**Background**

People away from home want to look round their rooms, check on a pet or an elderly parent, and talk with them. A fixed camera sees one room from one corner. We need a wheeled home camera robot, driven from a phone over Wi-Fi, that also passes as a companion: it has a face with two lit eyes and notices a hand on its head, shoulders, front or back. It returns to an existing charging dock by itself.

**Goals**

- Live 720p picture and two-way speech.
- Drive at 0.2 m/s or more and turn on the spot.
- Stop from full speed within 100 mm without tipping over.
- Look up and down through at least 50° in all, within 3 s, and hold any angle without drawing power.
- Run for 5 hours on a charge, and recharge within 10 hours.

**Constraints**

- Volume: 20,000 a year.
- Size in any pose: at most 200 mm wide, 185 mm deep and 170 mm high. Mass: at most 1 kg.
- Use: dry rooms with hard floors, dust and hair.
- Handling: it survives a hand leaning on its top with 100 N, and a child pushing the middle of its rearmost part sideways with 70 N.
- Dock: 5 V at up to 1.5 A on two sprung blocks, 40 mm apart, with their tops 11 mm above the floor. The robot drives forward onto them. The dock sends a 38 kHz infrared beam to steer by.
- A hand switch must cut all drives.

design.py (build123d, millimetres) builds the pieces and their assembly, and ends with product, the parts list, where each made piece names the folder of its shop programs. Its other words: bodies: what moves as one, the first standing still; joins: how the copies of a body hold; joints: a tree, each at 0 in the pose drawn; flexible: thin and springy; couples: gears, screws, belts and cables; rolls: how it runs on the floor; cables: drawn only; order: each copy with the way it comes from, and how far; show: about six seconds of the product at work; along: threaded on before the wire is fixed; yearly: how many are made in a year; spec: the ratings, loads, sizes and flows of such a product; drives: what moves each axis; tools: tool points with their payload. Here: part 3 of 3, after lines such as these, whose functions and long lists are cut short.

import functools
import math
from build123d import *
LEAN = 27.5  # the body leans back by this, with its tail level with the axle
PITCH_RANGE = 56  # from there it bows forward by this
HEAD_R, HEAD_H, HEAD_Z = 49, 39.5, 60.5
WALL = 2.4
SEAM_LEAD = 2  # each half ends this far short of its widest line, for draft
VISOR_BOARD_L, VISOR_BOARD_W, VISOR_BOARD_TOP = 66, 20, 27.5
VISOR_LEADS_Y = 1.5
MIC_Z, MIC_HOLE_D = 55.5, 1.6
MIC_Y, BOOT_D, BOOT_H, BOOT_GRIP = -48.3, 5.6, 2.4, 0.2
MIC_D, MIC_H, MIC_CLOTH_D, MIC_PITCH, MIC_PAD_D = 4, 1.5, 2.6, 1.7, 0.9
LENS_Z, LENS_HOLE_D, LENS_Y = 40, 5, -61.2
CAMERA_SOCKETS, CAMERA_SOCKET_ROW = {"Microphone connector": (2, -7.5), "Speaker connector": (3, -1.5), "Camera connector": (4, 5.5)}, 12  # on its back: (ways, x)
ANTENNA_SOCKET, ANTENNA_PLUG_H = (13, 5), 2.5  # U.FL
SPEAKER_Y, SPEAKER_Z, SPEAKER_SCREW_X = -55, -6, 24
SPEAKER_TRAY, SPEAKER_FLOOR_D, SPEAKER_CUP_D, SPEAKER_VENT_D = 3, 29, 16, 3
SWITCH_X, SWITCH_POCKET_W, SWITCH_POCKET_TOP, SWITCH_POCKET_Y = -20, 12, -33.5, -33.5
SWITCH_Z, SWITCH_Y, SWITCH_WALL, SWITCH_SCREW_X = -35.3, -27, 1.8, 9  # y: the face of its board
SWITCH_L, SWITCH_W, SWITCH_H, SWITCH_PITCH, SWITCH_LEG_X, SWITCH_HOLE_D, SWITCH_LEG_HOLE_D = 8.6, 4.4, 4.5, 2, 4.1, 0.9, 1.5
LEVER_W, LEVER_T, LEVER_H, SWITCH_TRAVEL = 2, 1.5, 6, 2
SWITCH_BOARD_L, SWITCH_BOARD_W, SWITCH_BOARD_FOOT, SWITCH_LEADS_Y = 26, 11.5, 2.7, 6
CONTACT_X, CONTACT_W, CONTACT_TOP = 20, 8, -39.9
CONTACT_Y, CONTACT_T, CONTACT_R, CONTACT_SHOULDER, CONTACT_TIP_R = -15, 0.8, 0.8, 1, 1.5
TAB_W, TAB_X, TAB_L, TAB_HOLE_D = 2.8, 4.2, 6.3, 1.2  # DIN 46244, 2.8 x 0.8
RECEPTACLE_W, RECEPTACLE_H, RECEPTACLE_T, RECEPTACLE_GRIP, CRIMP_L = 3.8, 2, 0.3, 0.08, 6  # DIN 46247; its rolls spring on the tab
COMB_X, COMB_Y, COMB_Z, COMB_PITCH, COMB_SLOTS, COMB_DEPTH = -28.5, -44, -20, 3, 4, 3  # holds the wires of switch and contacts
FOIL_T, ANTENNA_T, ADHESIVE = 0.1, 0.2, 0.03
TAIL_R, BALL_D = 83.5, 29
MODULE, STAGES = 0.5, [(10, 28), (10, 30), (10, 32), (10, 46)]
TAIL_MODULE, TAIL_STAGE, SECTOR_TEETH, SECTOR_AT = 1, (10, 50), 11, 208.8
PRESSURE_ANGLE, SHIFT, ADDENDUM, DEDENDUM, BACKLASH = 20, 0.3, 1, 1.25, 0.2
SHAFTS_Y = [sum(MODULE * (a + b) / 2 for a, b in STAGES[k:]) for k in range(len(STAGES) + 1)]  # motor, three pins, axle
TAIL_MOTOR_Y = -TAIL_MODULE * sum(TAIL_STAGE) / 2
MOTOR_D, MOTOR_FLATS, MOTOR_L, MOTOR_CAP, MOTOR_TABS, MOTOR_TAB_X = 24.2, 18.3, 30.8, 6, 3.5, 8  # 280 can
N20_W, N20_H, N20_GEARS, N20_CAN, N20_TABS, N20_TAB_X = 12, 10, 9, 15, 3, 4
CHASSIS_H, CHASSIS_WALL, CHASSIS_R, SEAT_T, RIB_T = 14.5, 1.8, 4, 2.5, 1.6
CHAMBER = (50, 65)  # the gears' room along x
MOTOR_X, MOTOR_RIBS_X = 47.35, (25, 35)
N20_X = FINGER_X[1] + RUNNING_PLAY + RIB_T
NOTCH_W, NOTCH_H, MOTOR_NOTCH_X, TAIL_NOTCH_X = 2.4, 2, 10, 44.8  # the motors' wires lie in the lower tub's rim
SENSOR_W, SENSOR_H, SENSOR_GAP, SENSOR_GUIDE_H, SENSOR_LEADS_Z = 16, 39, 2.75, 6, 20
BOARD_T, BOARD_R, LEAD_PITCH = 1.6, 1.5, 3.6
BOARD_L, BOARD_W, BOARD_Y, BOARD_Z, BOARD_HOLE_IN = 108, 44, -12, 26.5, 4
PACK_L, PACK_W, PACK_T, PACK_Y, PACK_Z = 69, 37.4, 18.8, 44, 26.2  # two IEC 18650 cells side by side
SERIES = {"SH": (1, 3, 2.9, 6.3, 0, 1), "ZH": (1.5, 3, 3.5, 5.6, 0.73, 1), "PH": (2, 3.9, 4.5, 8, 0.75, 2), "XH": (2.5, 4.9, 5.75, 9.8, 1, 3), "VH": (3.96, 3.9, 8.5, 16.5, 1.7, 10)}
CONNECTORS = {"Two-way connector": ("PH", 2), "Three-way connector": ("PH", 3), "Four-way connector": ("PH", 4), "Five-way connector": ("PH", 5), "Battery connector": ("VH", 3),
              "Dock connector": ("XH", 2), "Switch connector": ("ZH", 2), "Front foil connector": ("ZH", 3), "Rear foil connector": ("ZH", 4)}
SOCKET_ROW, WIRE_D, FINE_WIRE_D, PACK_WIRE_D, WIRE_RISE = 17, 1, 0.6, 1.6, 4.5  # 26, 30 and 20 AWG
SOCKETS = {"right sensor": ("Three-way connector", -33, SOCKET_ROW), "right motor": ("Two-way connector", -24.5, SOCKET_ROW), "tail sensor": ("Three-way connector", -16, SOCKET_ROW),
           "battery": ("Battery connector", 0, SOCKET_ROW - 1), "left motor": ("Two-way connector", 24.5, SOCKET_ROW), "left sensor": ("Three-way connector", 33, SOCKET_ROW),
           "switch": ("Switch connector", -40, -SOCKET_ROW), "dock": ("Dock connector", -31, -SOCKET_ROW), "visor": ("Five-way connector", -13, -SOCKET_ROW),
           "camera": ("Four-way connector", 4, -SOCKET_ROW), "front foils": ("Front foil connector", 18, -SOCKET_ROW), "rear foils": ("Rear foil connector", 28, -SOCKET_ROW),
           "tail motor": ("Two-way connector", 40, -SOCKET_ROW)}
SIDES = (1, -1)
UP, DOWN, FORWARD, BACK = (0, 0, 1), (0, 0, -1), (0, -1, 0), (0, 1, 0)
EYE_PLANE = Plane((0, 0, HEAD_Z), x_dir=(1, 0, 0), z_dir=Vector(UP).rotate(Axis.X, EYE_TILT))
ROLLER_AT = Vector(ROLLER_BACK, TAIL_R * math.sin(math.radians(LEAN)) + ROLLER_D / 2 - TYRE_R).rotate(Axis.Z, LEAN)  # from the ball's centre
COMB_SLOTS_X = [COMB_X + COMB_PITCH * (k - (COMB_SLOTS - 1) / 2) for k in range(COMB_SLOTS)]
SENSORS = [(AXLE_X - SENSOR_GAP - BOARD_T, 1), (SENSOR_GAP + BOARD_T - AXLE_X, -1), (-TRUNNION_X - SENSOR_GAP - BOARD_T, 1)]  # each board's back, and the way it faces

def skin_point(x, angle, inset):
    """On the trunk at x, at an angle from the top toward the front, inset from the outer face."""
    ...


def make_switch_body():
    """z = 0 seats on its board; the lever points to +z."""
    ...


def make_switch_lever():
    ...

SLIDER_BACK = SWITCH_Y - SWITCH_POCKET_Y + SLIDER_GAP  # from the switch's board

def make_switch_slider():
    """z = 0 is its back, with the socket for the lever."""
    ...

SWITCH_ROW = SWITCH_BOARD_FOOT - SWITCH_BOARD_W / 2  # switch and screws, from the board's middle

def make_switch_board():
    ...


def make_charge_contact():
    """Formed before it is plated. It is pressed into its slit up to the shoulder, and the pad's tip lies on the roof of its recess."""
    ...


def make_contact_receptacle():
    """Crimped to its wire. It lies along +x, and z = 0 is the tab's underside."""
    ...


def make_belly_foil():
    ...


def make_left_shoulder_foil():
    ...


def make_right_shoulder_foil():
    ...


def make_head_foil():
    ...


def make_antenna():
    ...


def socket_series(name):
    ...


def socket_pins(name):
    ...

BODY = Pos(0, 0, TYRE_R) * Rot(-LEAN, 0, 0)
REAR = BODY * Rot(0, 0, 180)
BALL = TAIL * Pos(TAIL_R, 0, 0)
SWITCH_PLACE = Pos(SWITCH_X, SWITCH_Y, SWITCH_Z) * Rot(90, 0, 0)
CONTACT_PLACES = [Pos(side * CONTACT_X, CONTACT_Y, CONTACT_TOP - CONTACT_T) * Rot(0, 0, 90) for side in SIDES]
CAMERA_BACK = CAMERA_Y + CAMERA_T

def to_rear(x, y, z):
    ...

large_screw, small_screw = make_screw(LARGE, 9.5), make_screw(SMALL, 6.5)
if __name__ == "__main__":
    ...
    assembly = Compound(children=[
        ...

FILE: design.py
        BODY * SWITCH_PLACE * Pos(0, -SWITCH_ROW, -BOARD_T) * make_switch_board(),  # Switch board-1
        BODY * SWITCH_PLACE * make_switch_body(),  # Power switch-1
        BODY * SWITCH_PLACE * make_switch_lever(),  # Switch lever-1
        BODY * SWITCH_PLACE * Pos(-SWITCH_TRAVEL / 2, 0, SLIDER_BACK) * make_switch_slider(),  # Switch slider-1
        *[to_rear(SWITCH_X + side * SWITCH_SCREW_X, SWITCH_Y + BOARD_T, SWITCH_Z) * small_screw for side in SIDES],  # Switch screw
        *[BODY * place * make_charge_contact() for place in CONTACT_PLACES],  # Charge contact
        *[BODY * place * Pos(TAB_X, 0, 0) * make_contact_receptacle() for place in CONTACT_PLACES],  # Contact receptacle
        *[place * make_belly_foil() for place in (BODY, REAR)],  # Trunk foil
        BODY * make_left_shoulder_foil(),  # Left shoulder foil-1
        BODY * make_right_shoulder_foil(),  # Right shoulder foil-1
        REAR * make_head_foil(),  # Head foil-1
        BODY * make_antenna(),  # Antenna-1
    ])


# Wiring, in the body's frame

def placed(x, y=0, z=0):
    return list((BODY * Pos(x, y, z)).position)


def heading(x, y=0, z=0):
    return list(Vector(x, y, z).normalized().rotate(Axis.X, -LEAN))


def wire(colour, way, d=WIRE_D):
    way = [Vector(point) for point in way]
    legs = [(b - a).normalized() for a, b in zip(way, way[1:])]
    ways = [legs[0], *(a + b for a, b in zip(legs, legs[1:])), legs[-1]]
    return {"d": d, "finish": f"{colour} plastic", "through": [["body", placed(*point), heading(*onward)] for point, onward in zip(way, ways)]}


def plug_top(socket):
    return BOARD_Z + BOARD_T + socket_series(socket)[3]


def loom(socket, colours, via, ends, d=WIRE_D):
    """A wire from each way of a plug that has a colour: side by side through the points via, then each through its own last points."""
    ways = [(colour, pin) for colour, pin in zip(colours.split(), socket_pins(socket)) if colour != "-"]
    wires, top = [], plug_top(socket)
    for k, ((colour, (x, y)), last) in enumerate(zip(ways, ends)):
        beside = Vector(1.2 * d * (k - (len(ends) - 1) / 2), 0, 0)
        wires.append(wire(colour, [(x, BOARD_Y + y, top), (x, BOARD_Y + y, top + WIRE_RISE), *(Vector(point) + beside for point in via), *last], d))
    return wires


def bow(socket, end):
    """Half a circle from above a plug over to another y."""
    _, x, y = SOCKETS[socket]
    middle, r = (BOARD_Y + y + end) / 2, (end - BOARD_Y - y) / 2
    return [(x, middle - r * math.cos(math.radians(a)), plug_top(socket) + WIRE_RISE + abs(r) * math.sin(math.radians(a))) for a in (45, 90, 135, 180)]


def slack(socket, x, turn, top):
    """A loop from a socket of the front row back to y = turn and forward again. The front shell is plugged in while it stands 60 off the chassis, with the row in the open."""
    start, low = SOCKETS[socket][1], 47
    r = (top - low) / 2
    return [(start, -24.5, low - 1.5), ((start + x) / 2, -17, low), *((x, turn - r + r * math.sin(math.radians(a)), low + r - r * math.cos(math.radians(a))) for a in range(0, 181, 45))]


def combed_loom(socket, colours, slots, ends):
    """Through its loop and down past the chassis, each wire through its own slot of the comb."""
    start, y = SOCKETS[socket][1], COMB_Y - COMB_DEPTH + WIRE_D
    via = [*slack(socket, start, -2, 57), (start, -30, 54), (start, -42, 44), (start, -45, 14)]
    return loom(socket, colours, via, [[(x, y, COMB_Z + 8), (x, y, COMB_Z + 2), (x, y, COMB_Z - 1), *last] for x, last in zip(slots, ends)])


def to_contact(side):
    """Over the tab and into the crimp of its receptacle from behind."""
    x, y, z = side * CONTACT_X, CONTACT_Y + TAB_X + TAB_L + CRIMP_L, CONTACT_TOP
    return [(x, y + 1, z + 10.5), (x, y + 6, z + 8.5), (x, y + 7.5, z + 4.5), (x, y + 5, z + 0.8), (x, y + 2, z), (x, y, z)]


def camera_way(connector, k):
    """The point from which a wire runs into one way of a plug on the camera, and its end there."""
    (ways, x), (pitch, _, _, height, _, _) = CAMERA_SOCKETS[connector], SERIES["SH"]
    return [(x + pitch * (k - (ways - 1) / 2), CAMERA_BACK + height + out, LENS_Z + CAMERA_SOCKET_ROW) for out in (2, 0)]


def terminal(place, x, y, z, lead):
    """The point from which a wire runs in to a placed piece, and its solder point there."""
    return [(place * Pos(Vector(x, y, z) + Vector(lead))).position, (place * Pos(x, y, z)).position]


def on_foil(x, angle, turn=0):
    """The point from which a wire runs in, and its solder point."""
    return [skin_point(*place).rotate(Axis.Z, turn) for place in ((0.9 * x, 0.96 * angle, WALL + 4), (x, angle, WALL + ADHESIVE + FOIL_T))]


BEHIND_BOARD = BOARD_Y + BOARD_W / 2 + 4.5


def sensor_loom(socket, back, faces):
    """Down behind the control board and in under it; each wire sweeps round into the back of its sensor board."""
    ends = []
    for k in (-1, 0, 1):
        out, y = 7 - 1.2 * faces * k, faces * k * LEAD_PITCH
        ends.append([(back - faces * out, 11, SENSOR_LEADS_Z + 0.8), (back - faces * (out - 0.8), y + 2.5, SENSOR_LEADS_Z), (back - faces * 3, y, SENSOR_LEADS_Z), (back, y, SENSOR_LEADS_Z)])
    return loom(socket, "red white black", [*bow(socket, BEHIND_BOARD), (back - faces * 7, BEHIND_BOARD, SENSOR_LEADS_Z + 6)], ends)


def motor_loom(socket, side):
    """Under the pack, down the chassis' back and in through its notch."""
    x, tip, under, notch = side * MOTOR_NOTCH_X, MOTOR_X - MOTOR_L - MOTOR_TABS + 0.5, CHASSIS_H + 1.3, -NOTCH_H / 2
    near, far = (SHAFTS_Y[0] + k * MOTOR_TAB_X for k in (-1, 1))
    via = [*bow(socket, BEHIND_BOARD), (side * 23, 17, 27), (side * 15, 20, 18.5), (x, 27, under), (x, 36, under), (x, 50, under), (x, 57, under), (x, 60.6, 14), (x, 62.3, 9), (x, 63, 3),
           (x, 62, 0.2), (x, 59.3, notch), (x, 56.5, notch)]
    ends = [[(side * 9, 50, notch), (side * 9.2, near + 5, notch), (side * 10.5, near + 1.2, -0.5), (side * tip, near, 0)], [(side * 11.3, far + 2, notch), (side * tip, far + 0.2, notch)]]
    return loom(socket, "red black", via, ends[::side])


N20_TIP = N20_X + N20_GEARS + N20_CAN + N20_TABS - 1
MIC_BACK, SPEAKER_TAGS = MIC_Y + BOOT_H + 0.2, (SPEAKER_Y + 4.3, SPEAKER_Z + (SPEAKER_FLOOR_D + SPEAKER_CUP_D) / 4)
WIRES = [
    *motor_loom("left motor", 1),
    *motor_loom("right motor", -1),
    *[each for socket, sensor in zip(("left sensor", "right sensor", "tail sensor"), SENSORS) for each in sensor_loom(socket, *sensor)],
    *loom("tail motor", "red black", [*bow("tail motor", -42), (43, -45, 20), *((TAIL_NOTCH_X, y, z) for y, z in ((-46, 4), (-44.8, 0.3), (-42, -NOTCH_H / 2), (-39, -NOTCH_H / 2)))],
          [[(N20_TIP - 1.2, -36.8, -0.8), (N20_TIP, TAIL_MOTOR_Y - N20_TAB_X - 0.2, -0.3)],
           [(N20_TIP, -36.3, 0.8), (N20_TIP, -33.5, 4), (N20_TIP, TAIL_MOTOR_Y + 1, 4.5), (N20_TIP, TAIL_MOTOR_Y + N20_TAB_X, 0.9)]]),
    *loom("battery", "red black white", bow("battery", 17), [[(x, 22, PACK_Z + 13), (x, PACK_Y - PACK_W / 2 + 2.8, PACK_Z + 6.7)] for x in (-2, 0, 2)], PACK_WIRE_D),
    *combed_loom("switch", "red black", COMB_SLOTS_X[:2], [[(x + 2, -43, -28.5), *terminal(SWITCH_PLACE, side * LEAD_PITCH / 2, SWITCH_LEADS_Y, 0, (-1, 0, 6))] for x, side in zip(COMB_SLOTS_X, (-1, 1))]),
    *combed_loom("dock", "red black", COMB_SLOTS_X[2:], [[(-26.8, -44.5, -24.3), (-26, -40.5, -25.5), (-22, -27, -23), *to_contact(-1)],
                                                         [(-22.8, -45.5, -24.5), (-18, -44, -26.5), (8, -38, -27), (19, -26, -25), *to_contact(1)]]),
    *loom("visor", "red black blue yellow white", [*slack("visor", -13, 15, 61), (-8, -2, 65)],
          [terminal(EYE_PLANE.location, k * LEAD_PITCH, VISOR_LEADS_Y, VISOR_BOARD_TOP - BOARD_T, (0, 0, -7)) for k in range(-2, 3)]),
    *loom("camera", "red black yellow white", [*slack("camera", 11, 15, 57), (9, -12, 55), (6, -26, 52.3)], [camera_way("Camera connector", k) for k in range(4)], FINE_WIRE_D),
    *loom("front foils", "yellow yellow yellow", slack("front foils", 20, 6, 61),
          [[(14, -12, 62), (0, -16, 61), (-25, -18, 61), *on_foil(-54, 28)], [(21, -25, 58), (22, -43, 49), (22, -53, 33), *on_foil(20, 81)], [(26, -14, 60), (38, -22, 58), *on_foil(54, 28)]]),
    *loom("rear foils", "yellow - - yellow", [(28, -26.5, 44), (28, -18, 54), (25, -2, 68), (12, 8, 78), (0, 14, 80), (-14, 20, 72), (-8, 26, 58)],  # a loop that lets the rear shell come off
          [[(8, 28, 58), (12, 32, 70), *terminal(Pos(0, 0, HEAD_Z), 0, (HEAD_R + SEAM_LEAD - WALL) * math.cos(math.radians(35)) - SEAM_LEAD - 0.15, (HEAD_H - WALL) * math.sin(math.radians(35)), (2, -4, -3))],
           [(12, 34, 53), (30, 48, 50), (36, 53.5, 46), (41, 56, 38), (42, 57, 29), (41, 60, 22), on_foil(-40, 82, 180)[1]]]),
    *[wire(colour, [(1.6 * side, *SPEAKER_TAGS), (1.6 * side - 2, -47.5, SPEAKER_TAGS[1] + 2), (side - 17, -46, 20), (side - 20, -41, 36), (side - 15, -31, 45), (side - 4, -30, 50),
                    *camera_way("Speaker connector", 1 + side)], FINE_WIRE_D)
      for side, colour in zip(SIDES, ("red", "black"))],
    *[wire(colour, [(MIC_PITCH / 2 * side, MIC_BACK, MIC_Z), (side - 0.3, -44.4, 57), (side - 1, -42, 59.5), (side - 3, -32, 60), (side - 5, -22, 58.5), (side - 6, -19.5, 55.5), (side / 2 - 7.5, -23, 52.5),
                    *camera_way("Microphone connector", k)], FINE_WIRE_D) for k, side, colour in ((0, -1, "black"), (1, 1, "red"))],
    wire("grey", [*((ANTENNA_SOCKET[0] + out, CAMERA_BACK + ANTENNA_PLUG_H - 0.7, LENS_Z + ANTENNA_SOCKET[1]) for out in (3, 7)), (31, -35, 42), (38, -41, 41), *on_foil(36, 60)]),
]


# The product

def copies(name, count, first=1):
    return [f"{name}-{k}" for k in range(first, first + count)]


def put(names, way=None, travel=30):
    step = {"put": [names] if isinstance(names, str) else names}
    return step | {"from": heading(*way), "travel": travel} if way else step


def made(material, finish):
    return {"material": material, "finish": finish}


def shaft_groups(k, side):
    """One wheel's five shafts, from the motor to the axle. Each is built aside, and laid into the lower tub by itself."""
    out, inward = (side, 0, 0), (-side, 0, 0)
    motor = [put([f"Wheel motor-{k}", f"Wheel motor shaft-{k}"]), put(f"Motor pinion-{k}", out), put(f"Motor capacitor-{k}", inward)]
    gears = {f"{name.lower()} {k}": [put(f"{name}-{k}"), put(f"Gear pin-{2 * stage + k}", out)] for stage, name in enumerate(CLUSTERS)}
    axle = [put(f"Axle-{k}"), put(f"Magnet-{k}", inward), put(f"Output gear-{k}", inward), put(f"Bush-{k}", inward), put(f"Bush-{k + 2}", out), put(f"Axle clip-{k}", (0, 0, side))]
    return [{"group": name, "steps": steps} for name, steps in {f"motor {k}": motor, **gears, f"axle {k}": axle}.items()]


def lay_shafts(k):
    """The motor goes in first. Each further shaft is lowered beside the one before it, moved into mesh, and rolled down its teeth into its seat."""
    clear = Vector(0, -(ADDENDUM + DEDENDUM + BACKLASH) * MODULE, 0).rotate(Axis.X, -ROLL_IN)
    path = [list(point.rotate(Axis.X, -LEAN)) for point in (clear, clear + Vector(0, 0, 40))]
    return [put(f"@motor {k}", UP, 40), *({"put": [f"@{name.lower()} {k}"], "turn": {"at": placed(0, y + MODULE * wheel / 2), "axis": [1, 0, 0], "angle": -ROLL_IN}, "path": path}
                                          for name, y, (_, wheel) in zip((*CLUSTERS, "Axle"), SHAFTS_Y[1:], STAGES))]


CLUSTERS, HANDS = ("First gear", "Second gear", "Third gear"), ((1, "left", 1), (2, "right", -1))
ROLL_IN = 15  # degrees
ALL_CONNECTORS = [copy for name in CONNECTORS for copy in copies(name, sum(connector == name for connector, _, _ in SOCKETS.values()))]
CAMERA_CONNECTORS = [f"{name}-1" for name in (*CAMERA_SOCKETS, "Antenna connector")]
FRONT_FOILS, REAR_FOILS = ["Trunk foil-1", "Left shoulder foil-1", "Right shoulder foil-1", "Antenna-1"], ["Trunk foil-2", "Head foil-1"]
CAMERA = ["Camera board-1", "Camera shield-1", "Camera lens-1"]
SPEAKER = ["Speaker-1", "Speaker cone-1", "Speaker ring-1", "Speaker terminals-1"]
WHITE, GREY, BLACK, NATURAL = "#f4f4f4 plastic", "#454547 plastic", "#2a2a2c plastic", "#ece8dc plastic"
MADE = {"Front shell": made("ABS", WHITE), "Rear shell": made("ABS", WHITE), "Visor": made("PC", "#060608 plastic"),
        "Lower chassis": made("PBT-GF30", BLACK), "Upper chassis": made("PBT-GF30", BLACK), "Battery bar": made("ABS", BLACK), "Speaker clamp": made("ABS", BLACK),
        "Wheel hub": made("ABS", GREY), "Tyre": made("TPE", "#38383a rubber"), "Wheel cap": made("ABS", WHITE), "Axle": made("stainless steel 303", "stainless steel"),
        "Motor pinion": made("brass C360", "brass"), "First gear": made("PA6", NATURAL), "Second gear": made("acetal (POM)", WHITE), "Third gear": made("PA6", NATURAL),
        "Output gear": made("acetal (POM)", WHITE), "Tail pinion": made("acetal (POM)", WHITE), "Clutch hub": made("PA6-GF30", BLACK), "Tail arm": made("PA6-GF30", WHITE),
        "Left tail half": made("ABS", WHITE), "Right tail half": made("ABS", WHITE), "Tail roller": made("acetal (POM)", WHITE),
        "Eye lens": made("PC", "#3050ff translucent plastic"), "Receiver hood": made("ABS", BLACK), "Switch slider": made("ABS", WHITE), "Counterweight": made("mild steel S235", "zinc steel"),
        "Charge contact": made("brass C260", "nickel"), **{name: made("foam", "black foam") for name in ("Lens gasket", "Speaker seal", "Battery pad", "Battery cushion")},
        "Control board": made("FR4", "green"), "Visor board": made("FR4", "black"), "Sensor board": made("FR4", "green"), "Switch board": made("FR4", "green")}
WHEEL_MOTOR, TAIL_MOTOR = "small brushed DC motor 280, 3 V, 9000 rpm", "micro metal gear motor N20, 3 V, 30 rpm"
CAMERA_MODULE, LOUDSPEAKER = "Wi-Fi camera module 720p, 5 V, 1.2 W, M12 lens 3.3 mm F2.4", "small loudspeaker 36 x 5.5, 8 ohm, 0.5 W"
CAPSULE, SWITCH = "electret microphone 4 x 1.5 with solder pads", "slide switch SPDT, 8.6 x 4.4, 2 mm travel, lever 6"
FOIL = {"bought": "self-adhesive copper foil 0.1", "finish": "copper", "material": "copper", "flexible": True}  # its wire is soldered on before it is stuck in

product = {
    "name": "Two-wheeled home camera robot",
    "yearly": 20000,
    "pieces": {
        **{name: {"folder": name.lower().replace(" ", "_"), **piece} for name, piece in MADE.items()},
        "Wheel motor": {"bought": WHEEL_MOTOR, "finish": "zinc steel", "material": "steel", "grams": 41.5},
        "Wheel motor shaft": {"bought": WHEEL_MOTOR, "finish": "steel", "material": "steel", "grams": 0.3},
        "Motor capacitor": {"bought": "ceramic disc capacitor 100 nF, 50 V", "finish": "#c8812e plastic", "material": "ceramic", "grams": 0.15},
        "Tail motor": {"bought": TAIL_MOTOR, "finish": "zinc steel", "material": "steel", "grams": 8.5},
        "Tail motor shaft": {"bought": TAIL_MOTOR, "finish": "steel", "material": "steel", "grams": 1.5},
        "Bush": {"bought": "sintered bronze bush 5 x 9 x 5", "finish": "bronze", "material": "sintered bronze", "grams": 1.45},
        "Magnet": {"bought": "diametric neodymium magnet 3 x 2", "finish": "nickel", "material": "steel", "grams": 0.1},
        "Gear pin": {"bought": "ISO2338 2x18"},
        "Roller pin": {"bought": "ISO2338 2x10"},
        "Battery": {"bought": "lithium-ion pack of two 18650 cells, 3.7 V, 5200 mAh, with protection circuit and thermistor", "finish": "#2a62c8 plastic", "grams": 98},
        "Camera board": {"bought": CAMERA_MODULE, "finish": "green", "material": "FR4", "grams": 6},
        "Camera shield": {"bought": CAMERA_MODULE, "finish": "tin", "material": "steel", "grams": 1.5},
        "Camera lens": {"bought": CAMERA_MODULE, "finish": "#060608 plastic", "material": "PC", "grams": 5},
        "Speaker": {"bought": LOUDSPEAKER, "finish": "zinc steel", "material": "steel", "grams": 8.5},
        "Speaker cone": {"bought": LOUDSPEAKER, "finish": "black plastic", "material": "PET", "grams": 0.26, "flexible": True},
        "Speaker ring": {"bought": LOUDSPEAKER, "finish": "grey", "material": "grey board", "grams": 0.15},
        "Speaker terminals": {"bought": LOUDSPEAKER, "finish": "green", "material": "FR4", "grams": 0.057},
        "Microphone": {"bought": CAPSULE, "finish": "aluminium", "material": "aluminium", "grams": 0.05},
        "Microphone boot": {"bought": "rubber boot for a 4 mm microphone", "finish": "black rubber", "material": "rubber", "grams": 0.05},
        "Eye lamp": {"bought": "blue LED 5 mm, 20 mA", "finish": "#3050ff plastic", "material": "PC", "grams": 0.3},
        "Dock receiver": {"bought": "infrared receiver TSOP38238, 38 kHz, formed leads", "finish": "black plastic", "material": "PC", "grams": 0.3},
        "Contact receptacle": {"bought": "crimp receptacle 2.8 x 0.8, DIN 46247", "finish": "tin", "material": "brass", "grams": 0.25},
        "Power switch": {"bought": SWITCH, "finish": "zinc steel", "material": "steel", "grams": 0.37},
        "Switch lever": {"bought": SWITCH, "finish": WHITE, "material": "acetal (POM)", "grams": 0.04},
        "Antenna": {"bought": "self-adhesive flexible Wi-Fi antenna 2.4 GHz", "finish": "black plastic", "material": "PET", "grams": 0.3, "flexible": True},
        **{name: FOIL for name in ("Trunk foil", "Left shoulder foil", "Right shoulder foil", "Head foil")},
        **{name: {"bought": f"JST {series} socket and plug, {ways} ways, {SERIES[series][-1]} A", "finish": NATURAL, "material": "PA6", "grams": round(0.025 * ways * SERIES[series][0] ** 2, 2)}
           for name, (series, ways) in (CONNECTORS | {name: ("SH", ways) for name, (ways, _) in CAMERA_SOCKETS.items()}).items()},
        "Antenna connector": {"bought": "U.FL socket and plug", "finish": "gold", "material": "brass", "grams": 0.08},
        **{name: {"bought": "TAPPING 2.9x9.5"} for name in ("Chassis screw", "Shell screw", "Bar screw")},
        **{name: {"bought": "TAPPING 2.2x6.5"} for name in ("Board screw", "Camera screw", "Speaker screw", "Switch screw")},
        "Visor screw": {"bought": "TAPPING 2.2x9.5"},
        "Tail screw": {"bought": "TAPPING 2.2x13"},
        "Weight screw": {"bought": "ISO7045 M3x6"},
        "Axle clip": {"bought": "DIN6799 4"},
        "Wheel screw": {"bought": "ISO7045 M2.5x5"},
        "Wave washer": {"bought": "DIN137 M2.5"},
    },
    "bodies": {  # the tail comes first, since it keeps its place on the floor while the body pitches
        "tail": ["Tail arm-1", "Left tail half-1", "Right tail half-1", "Roller pin-1", "Tail screw-1", "Magnet-3"],
        "roller": ["Tail roller-1"],
        "body": ["Lower chassis-1", "Upper chassis-1", *copies("Chassis screw", 6), "Tail motor-1", *copies("Wheel motor", 2), *copies("Motor capacitor", 2), *copies("Gear pin", 6), *copies("Bush", 4),
                 *copies("Counterweight", 2), *copies("Weight screw", 2), *copies("Sensor board", 3), "Battery-1", *copies("Battery cushion", 2), "Battery pad-1", "Battery bar-1", *copies("Bar screw", 2),
                 "Control board-1", *copies("Board screw", 4), *ALL_CONNECTORS, "Front shell-1", "Rear shell-1", *copies("Shell screw", 8),
                 "Visor-1", *copies("Eye lens", 2), "Visor board-1", *copies("Eye lamp", 2), "Receiver hood-1", *copies("Dock receiver", 2), *copies("Visor screw", 2),
                 "Microphone-1", "Microphone boot-1", *CAMERA, *CAMERA_CONNECTORS, "Lens gasket-1", *copies("Camera screw", 2), *SPEAKER, "Speaker seal-1", "Speaker clamp-1", *copies("Speaker screw", 2),
                 "Switch board-1", "Power switch-1", *copies("Switch screw", 2), *copies("Charge contact", 2), *copies("Contact receptacle", 2), *FRONT_FOILS, *REAR_FOILS],
        "tail pinion": ["Tail pinion-1", "Clutch hub-1", "Tail motor shaft-1"],  # one body, though the pinion slips on the hub under overload
        "switch lever": ["Switch lever-1", "Switch slider-1"],
        **{f"{hand} wheel": [f"{name}-{k}" for name in ("Wheel hub", "Tyre", "Wheel cap", "Wheel screw", "Wave washer", "Axle", "Axle clip", "Output gear", "Magnet")] for k, hand, _ in HANDS},
        **{f"{hand} {name.lower()}": [f"{name}-{k}"] for k, hand, _ in HANDS for name in CLUSTERS},
        **{f"{hand} rotor": [f"Wheel motor shaft-{k}", f"Motor pinion-{k}"] for k, hand, _ in HANDS},
    },
    "joins": [
        *[[f"{a}-{k}", f"{b}-{k}", how] for k in (1, 2) for a, b, how in (("Tyre", "Wheel hub", "overmould"), ("Wheel cap", "Wheel hub", "snap"), ("Output gear", "Axle", "press"),
                                                                         ("Motor pinion", "Wheel motor shaft", "press"), ("Magnet", "Axle", "glue"), ("Motor capacitor", "Wheel motor", "solder"))],
        *[[f"Axle clip-{k}", f"Axle-{k}", "snap"] for k in (1, 2)], ["Rear shell-1", "Front shell-1", "snap"], ["Switch slider-1", "Switch lever-1", "press"],
        *[[lens, "Visor-1", "glue"] for lens in copies("Eye lens", 2)], *[[cushion, "Battery-1", "glue"] for cushion in copies("Battery cushion", 2)],
        *[[connector, "Camera board-1", "solder"] for connector in CAMERA_CONNECTORS],
        ["Camera shield-1", "Camera board-1", "solder"], ["Magnet-3", "Tail arm-1", "glue"], ["Power switch-1", "Switch board-1", "solder"], ["Battery pad-1", "Battery bar-1", "glue"],
        ["Microphone boot-1", "Front shell-1", "press"], ["Microphone-1", "Microphone boot-1", "press"],
        *[[f"Charge contact-{k}", other, "press"] for k in (1, 2) for other in ("Front shell-1", f"Contact receptacle-{k}")],
        *[[foil, "Front shell-1", "glue"] for foil in FRONT_FOILS], *[[foil, "Rear shell-1", "glue"] for foil in REAR_FOILS],  # by their own adhesive
        *[[lamp, "Visor board-1", "solder"] for lamp in copies("Eye lamp", 2) + copies("Dock receiver", 2)], *[[connector, "Control board-1", "solder"] for connector in ALL_CONNECTORS],
    ],
    "joints": [
        {"name": "pitch", "type": "hinge", "on": "tail", "moves": "body", "at": placed(0), "axis": [1, 0, 0], "range": [0, PITCH_RANGE]},
        {"name": "roller", "type": "hinge", "on": "tail", "moves": "roller", "at": list((BALL * Pos(ROLLER_AT)).position), "axis": [1, 0, 0]},
        {"name": "tail pinion", "type": "hinge", "on": "body", "moves": "tail pinion", "at": placed(0, TAIL_MOTOR_Y), "axis": [1, 0, 0]},
        {"name": "power", "type": "slide", "on": "body", "moves": "switch lever", "at": placed(SWITCH_X, SWITCH_Y - SWITCH_H / 2, SWITCH_Z), "axis": [1, 0, 0], "range": [0, SWITCH_TRAVEL]},
        *[{"name": f"{hand} {name.lower()}", "type": "hinge", "on": "body", "moves": f"{hand} {name.lower()}", "at": placed(side * sum(CHAMBER) / 2, y), "axis": [1, 0, 0]}
          for _, hand, side in HANDS for name, y in zip(("Rotor", *CLUSTERS, "Wheel"), SHAFTS_Y)],
    ],
    "couples": [
        {"follows": "tail pinion", "drive": "pitch", "ratio": TAIL_STAGE[1] / TAIL_STAGE[0], "between": ["Tail pinion-1", "Tail arm-1"]},
        *[{"follows": f"{hand} {fast.lower()}", "drive": f"{hand} {slow.lower()}", "ratio": -wheel / pinion, "between": [f"{small}-{k}", f"{large}-{k}"]}
          for k, hand, _ in HANDS for fast, slow, small, large, (pinion, wheel) in reversed(list(zip(("Rotor", *CLUSTERS), (*CLUSTERS, "Wheel"), ("Motor pinion", *CLUSTERS), (*CLUSTERS, "Output gear"), STAGES)))],
    ],
    # Wheels: 124:1 at 66 %; the motor gives 1.2 mN m at 0.6 A and 2.3 at 1 A, and 250 mm/s takes 5500 rpm.
    # Pitch: 5:1 at 75 %; the gear motor gives 0.06 N m steadily and 0.12 at its current limit. The body's weight asks 0.13 N m.
    # Its weight keeps the tail down with 0.13 N m leaning back, 0.11 upright and 0.06 bowed: enough for stops of 2.6, 1.9 and 1 m/s2.
    # The controller ramps the speed at 0.5 m/s2 and lets the motors coast, and eases the torque in reverse when the tilt sensor finds the tail lifting.
    "drives": [
        *[{"joint": f"{hand} wheel", "by": [f"Wheel motor-{k}", f"Wheel motor shaft-{k}"], "rated": 0.1, "peak": 0.19, "speed": 265} for k, hand, _ in HANDS],
        {"joint": "pitch", "by": ["Tail motor-1", "Tail motor shaft-1"], "rated": 0.22, "peak": 0.45, "speed": 30},
    ],
    "rolls": {"along": [0, -1, 0], "wheels": [["left wheel", "Tyre-1"], ["right wheel", "Tyre-2"], ["roller", "Tail roller-1"]]},
    "tools": [{"on": "Camera lens-1", "at": placed(0, LENS_Y, LENS_Z), "payload_kg": 0}],
    # The dock is an appliance of its own, and is left out. It gives 5 V on two sprung blocks, 40 apart and 11 high, and a 38 kHz infrared beam
    # Rails: DOCK, 5 V 1.5 A from the two contacts (loom "dock", 3 A plug), through a Schottky diode to the 0.75 A charger and through a second one to VSYS; they take 1.3 A at most.
    # VBAT, 3.7 V from the protected pack, 0.9 A running and 2.9 A at most, with its thermistor to the charger ("battery", 10 A plug, 20 AWG), through a fuse that holds 3 A.
    # VM, 2.35 A at most, from VBAT alone, on the dock too; at that current it lies 0.45 V under the cells, and the bridges work down to 2.7 V.
    # VSYS, 0.55 A, from VBAT through a transistor. On the dock that is off, so the pack charges in 9 hours while the robot keeps watch.
    # 5 V 0.35 A from VSYS by a step-up converter that works down to 2 V: the camera, 0.24 A ("camera", with its serial line), and the 3.3 V regulator.
    # 3.3 V 0.07 A: the controller, the tilt sensor, three angle sensors ("left sensor", "right sensor", "tail sensor"), eyes and dock receivers ("visor").
    # Wheel motors: a DRV8847 bridge each on VM, held to 1 A ("left motor", "right motor", 2 A plugs). Tail motor: a third bridge, held to 0.35 A ("tail motor"). All are pulsed to 3 V at most.
    # Five touch foils go to the controller ("front foils", "rear foils"). Speaker, microphone and antenna plug into the back of the camera module.
    # The power switch ("switch") turns off the transistors before VM and the converter, and so cuts all drives. Every wire stays within the body, so none crosses a joint.
    "cables": WIRES,
    "order": [
        *[group for k, _, side in HANDS for group in shaft_groups(k, side)],
        {"group": "tail motor", "steps": [put(["Tail motor-1", "Tail motor shaft-1"]), put("Clutch hub-1", (-1, 0, 0)), put("Tail pinion-1", (-1, 0, 0))]},
        {"group": "tail arm", "steps": [put("Tail arm-1"), put("Magnet-3", (-1, 0, 0))]},
        {"group": "control", "steps": [put("Control board-1"), put(ALL_CONNECTORS, UP)]},
        {"group": "pack", "steps": [put("Battery-1"), *[put(f"Battery cushion-{k}", (side, 0, 0)) for k, _, side in HANDS]]},
        {"group": "bar", "steps": [put("Battery bar-1"), put("Battery pad-1", DOWN)]},
        {"group": "visor", "steps": [put("Visor-1"), *[put(f"Eye lens-{k}", -EYE_PLANE.z_dir) for k in (1, 2)]]},
        {"group": "eyes", "steps": [put("Visor board-1"), *[put(names, EYE_PLANE.z_dir) for names in (copies("Eye lamp", 2), "Receiver hood-1", copies("Dock receiver", 2))]]},
        {"group": "camera", "steps": [put(CAMERA), put(CAMERA_CONNECTORS, BACK)]},
        {"group": "microphone", "steps": [put("Microphone boot-1"), put("Microphone-1", BACK)]},

        {"group": "switch", "steps": [put("Switch board-1"), put(["Power switch-1", "Switch lever-1"], FORWARD)]},
        {"group": "front", "steps": [
            put("Front shell-1"), put(FRONT_FOILS, BACK, 80),
            put("@visor", EYE_PLANE.z_dir), put("@eyes", -EYE_PLANE.z_dir, 60), put(copies("Visor screw", 2), -EYE_PLANE.z_dir, 60),
            put("@microphone", BACK, 60), put("Lens gasket-1", BACK, 70), put("@camera", BACK, 70), put(copies("Camera screw", 2), BACK, 60),
            put("Speaker seal-1", BACK, 70), put(SPEAKER, BACK, 70), put("Speaker clamp-1", BACK, 70), put(copies("Speaker screw", 2), BACK, 70),
            put(copies("Charge contact", 2), FORWARD), put(copies("Contact receptacle", 2), BACK),
            put("@switch", BACK, 50), put(copies("Switch screw", 2), BACK, 50), put("Switch slider-1", FORWARD)]},
        {"group": "rear", "steps": [put("Rear shell-1"), put(REAR_FOILS, FORWARD, 80)]},
        {"group": "roller", "steps": [put("Right tail half-1"), put("Roller pin-1", (1, 0, 0)), put("Tail roller-1", (1, 0, 0))]},
        *[{"group": f"wheel {k}", "steps": [put(f"Wheel hub-{k}"), put(f"Tyre-{k}", (-side, 0, 0))]} for k, _, side in HANDS],  # the tyre is moulded onto the hub
        *[{"group": f"wheel screw {k}", "steps": [put(f"Wheel screw-{k}"), put(f"Wave washer-{k}", (-side, 0, 0))]} for k, _, side in HANDS],  # the washer is captive
        put("Lower chassis-1"), put(copies("Counterweight", 2), DOWN), put(copies("Weight screw", 2), UP),
        *lay_shafts(1), *lay_shafts(2), put("@tail arm", UP, 50), put("@tail motor", UP, 50),  # the arm swings as the pinion comes into mesh
        put("Upper chassis-1", UP), put(copies("Chassis screw", 6), UP, 50), put(copies("Sensor board", 3), UP, 45),
        put("@pack", UP), put("@bar", UP), put(copies("Bar screw", 2), UP), put("@control", UP), put(copies("Board screw", 4), UP),
        put("@front", FORWARD, 80), put("@rear", BACK, 100), *[put(copies("Shell screw", 8)[k - 1::2], (side, 0, 0)) for k, _, side in HANDS],
        {"put": ["@roller"], "path": [list(Vector(-4.4, 2, 0).rotate(Axis.X, -LEAN)), list(Vector(-4.4, 30, 0).rotate(Axis.X, -LEAN))]},
        {"put": ["Left tail half-1"], "path": [[2.4, 0, 0], list(Vector(3.2, 2, 0).rotate(Axis.X, -LEAN)), list(Vector(20, 16, 0).rotate(Axis.X, -LEAN))]},
        put("Tail screw-1", (1, 0, 0)),
        *[put(name, (side, 0, 0)) for k, _, side in HANDS for name in (f"@wheel {k}", f"@wheel screw {k}", f"Wheel cap-{k}")],
    ],
    "show": [{"light": True, "move": {"pitch": LEAN}, "seconds": 0.8}, {"move": {"roll": 250}, "seconds": 1.2},
             {"move": {"pitch": PITCH_RANGE}, "seconds": 0.8}, {"move": {"pitch": 0}, "seconds": 1.5}, {"move": {"roll": 0, "pitch": LEAN / 2}, "seconds": 1.4}],
    "spec": {"size": [180, None, 150], "grams": 875, "volts": 3.7, "watts": 3.3, "run_hours": 5,
             "loads": [{"on": "Rear shell-1", "newtons": 100, "way": [0, 0, -1], "at": placed(0, SEAM_LEAD, HEAD_Z + HEAD_H)},  # a hand leans on the head
                       {"on": "Left tail half-1", "newtons": 70, "way": [-1, 0, 0], "at": placed(BALL_D / 2, TAIL_R)}]},  # a child pushes the tail aside
}
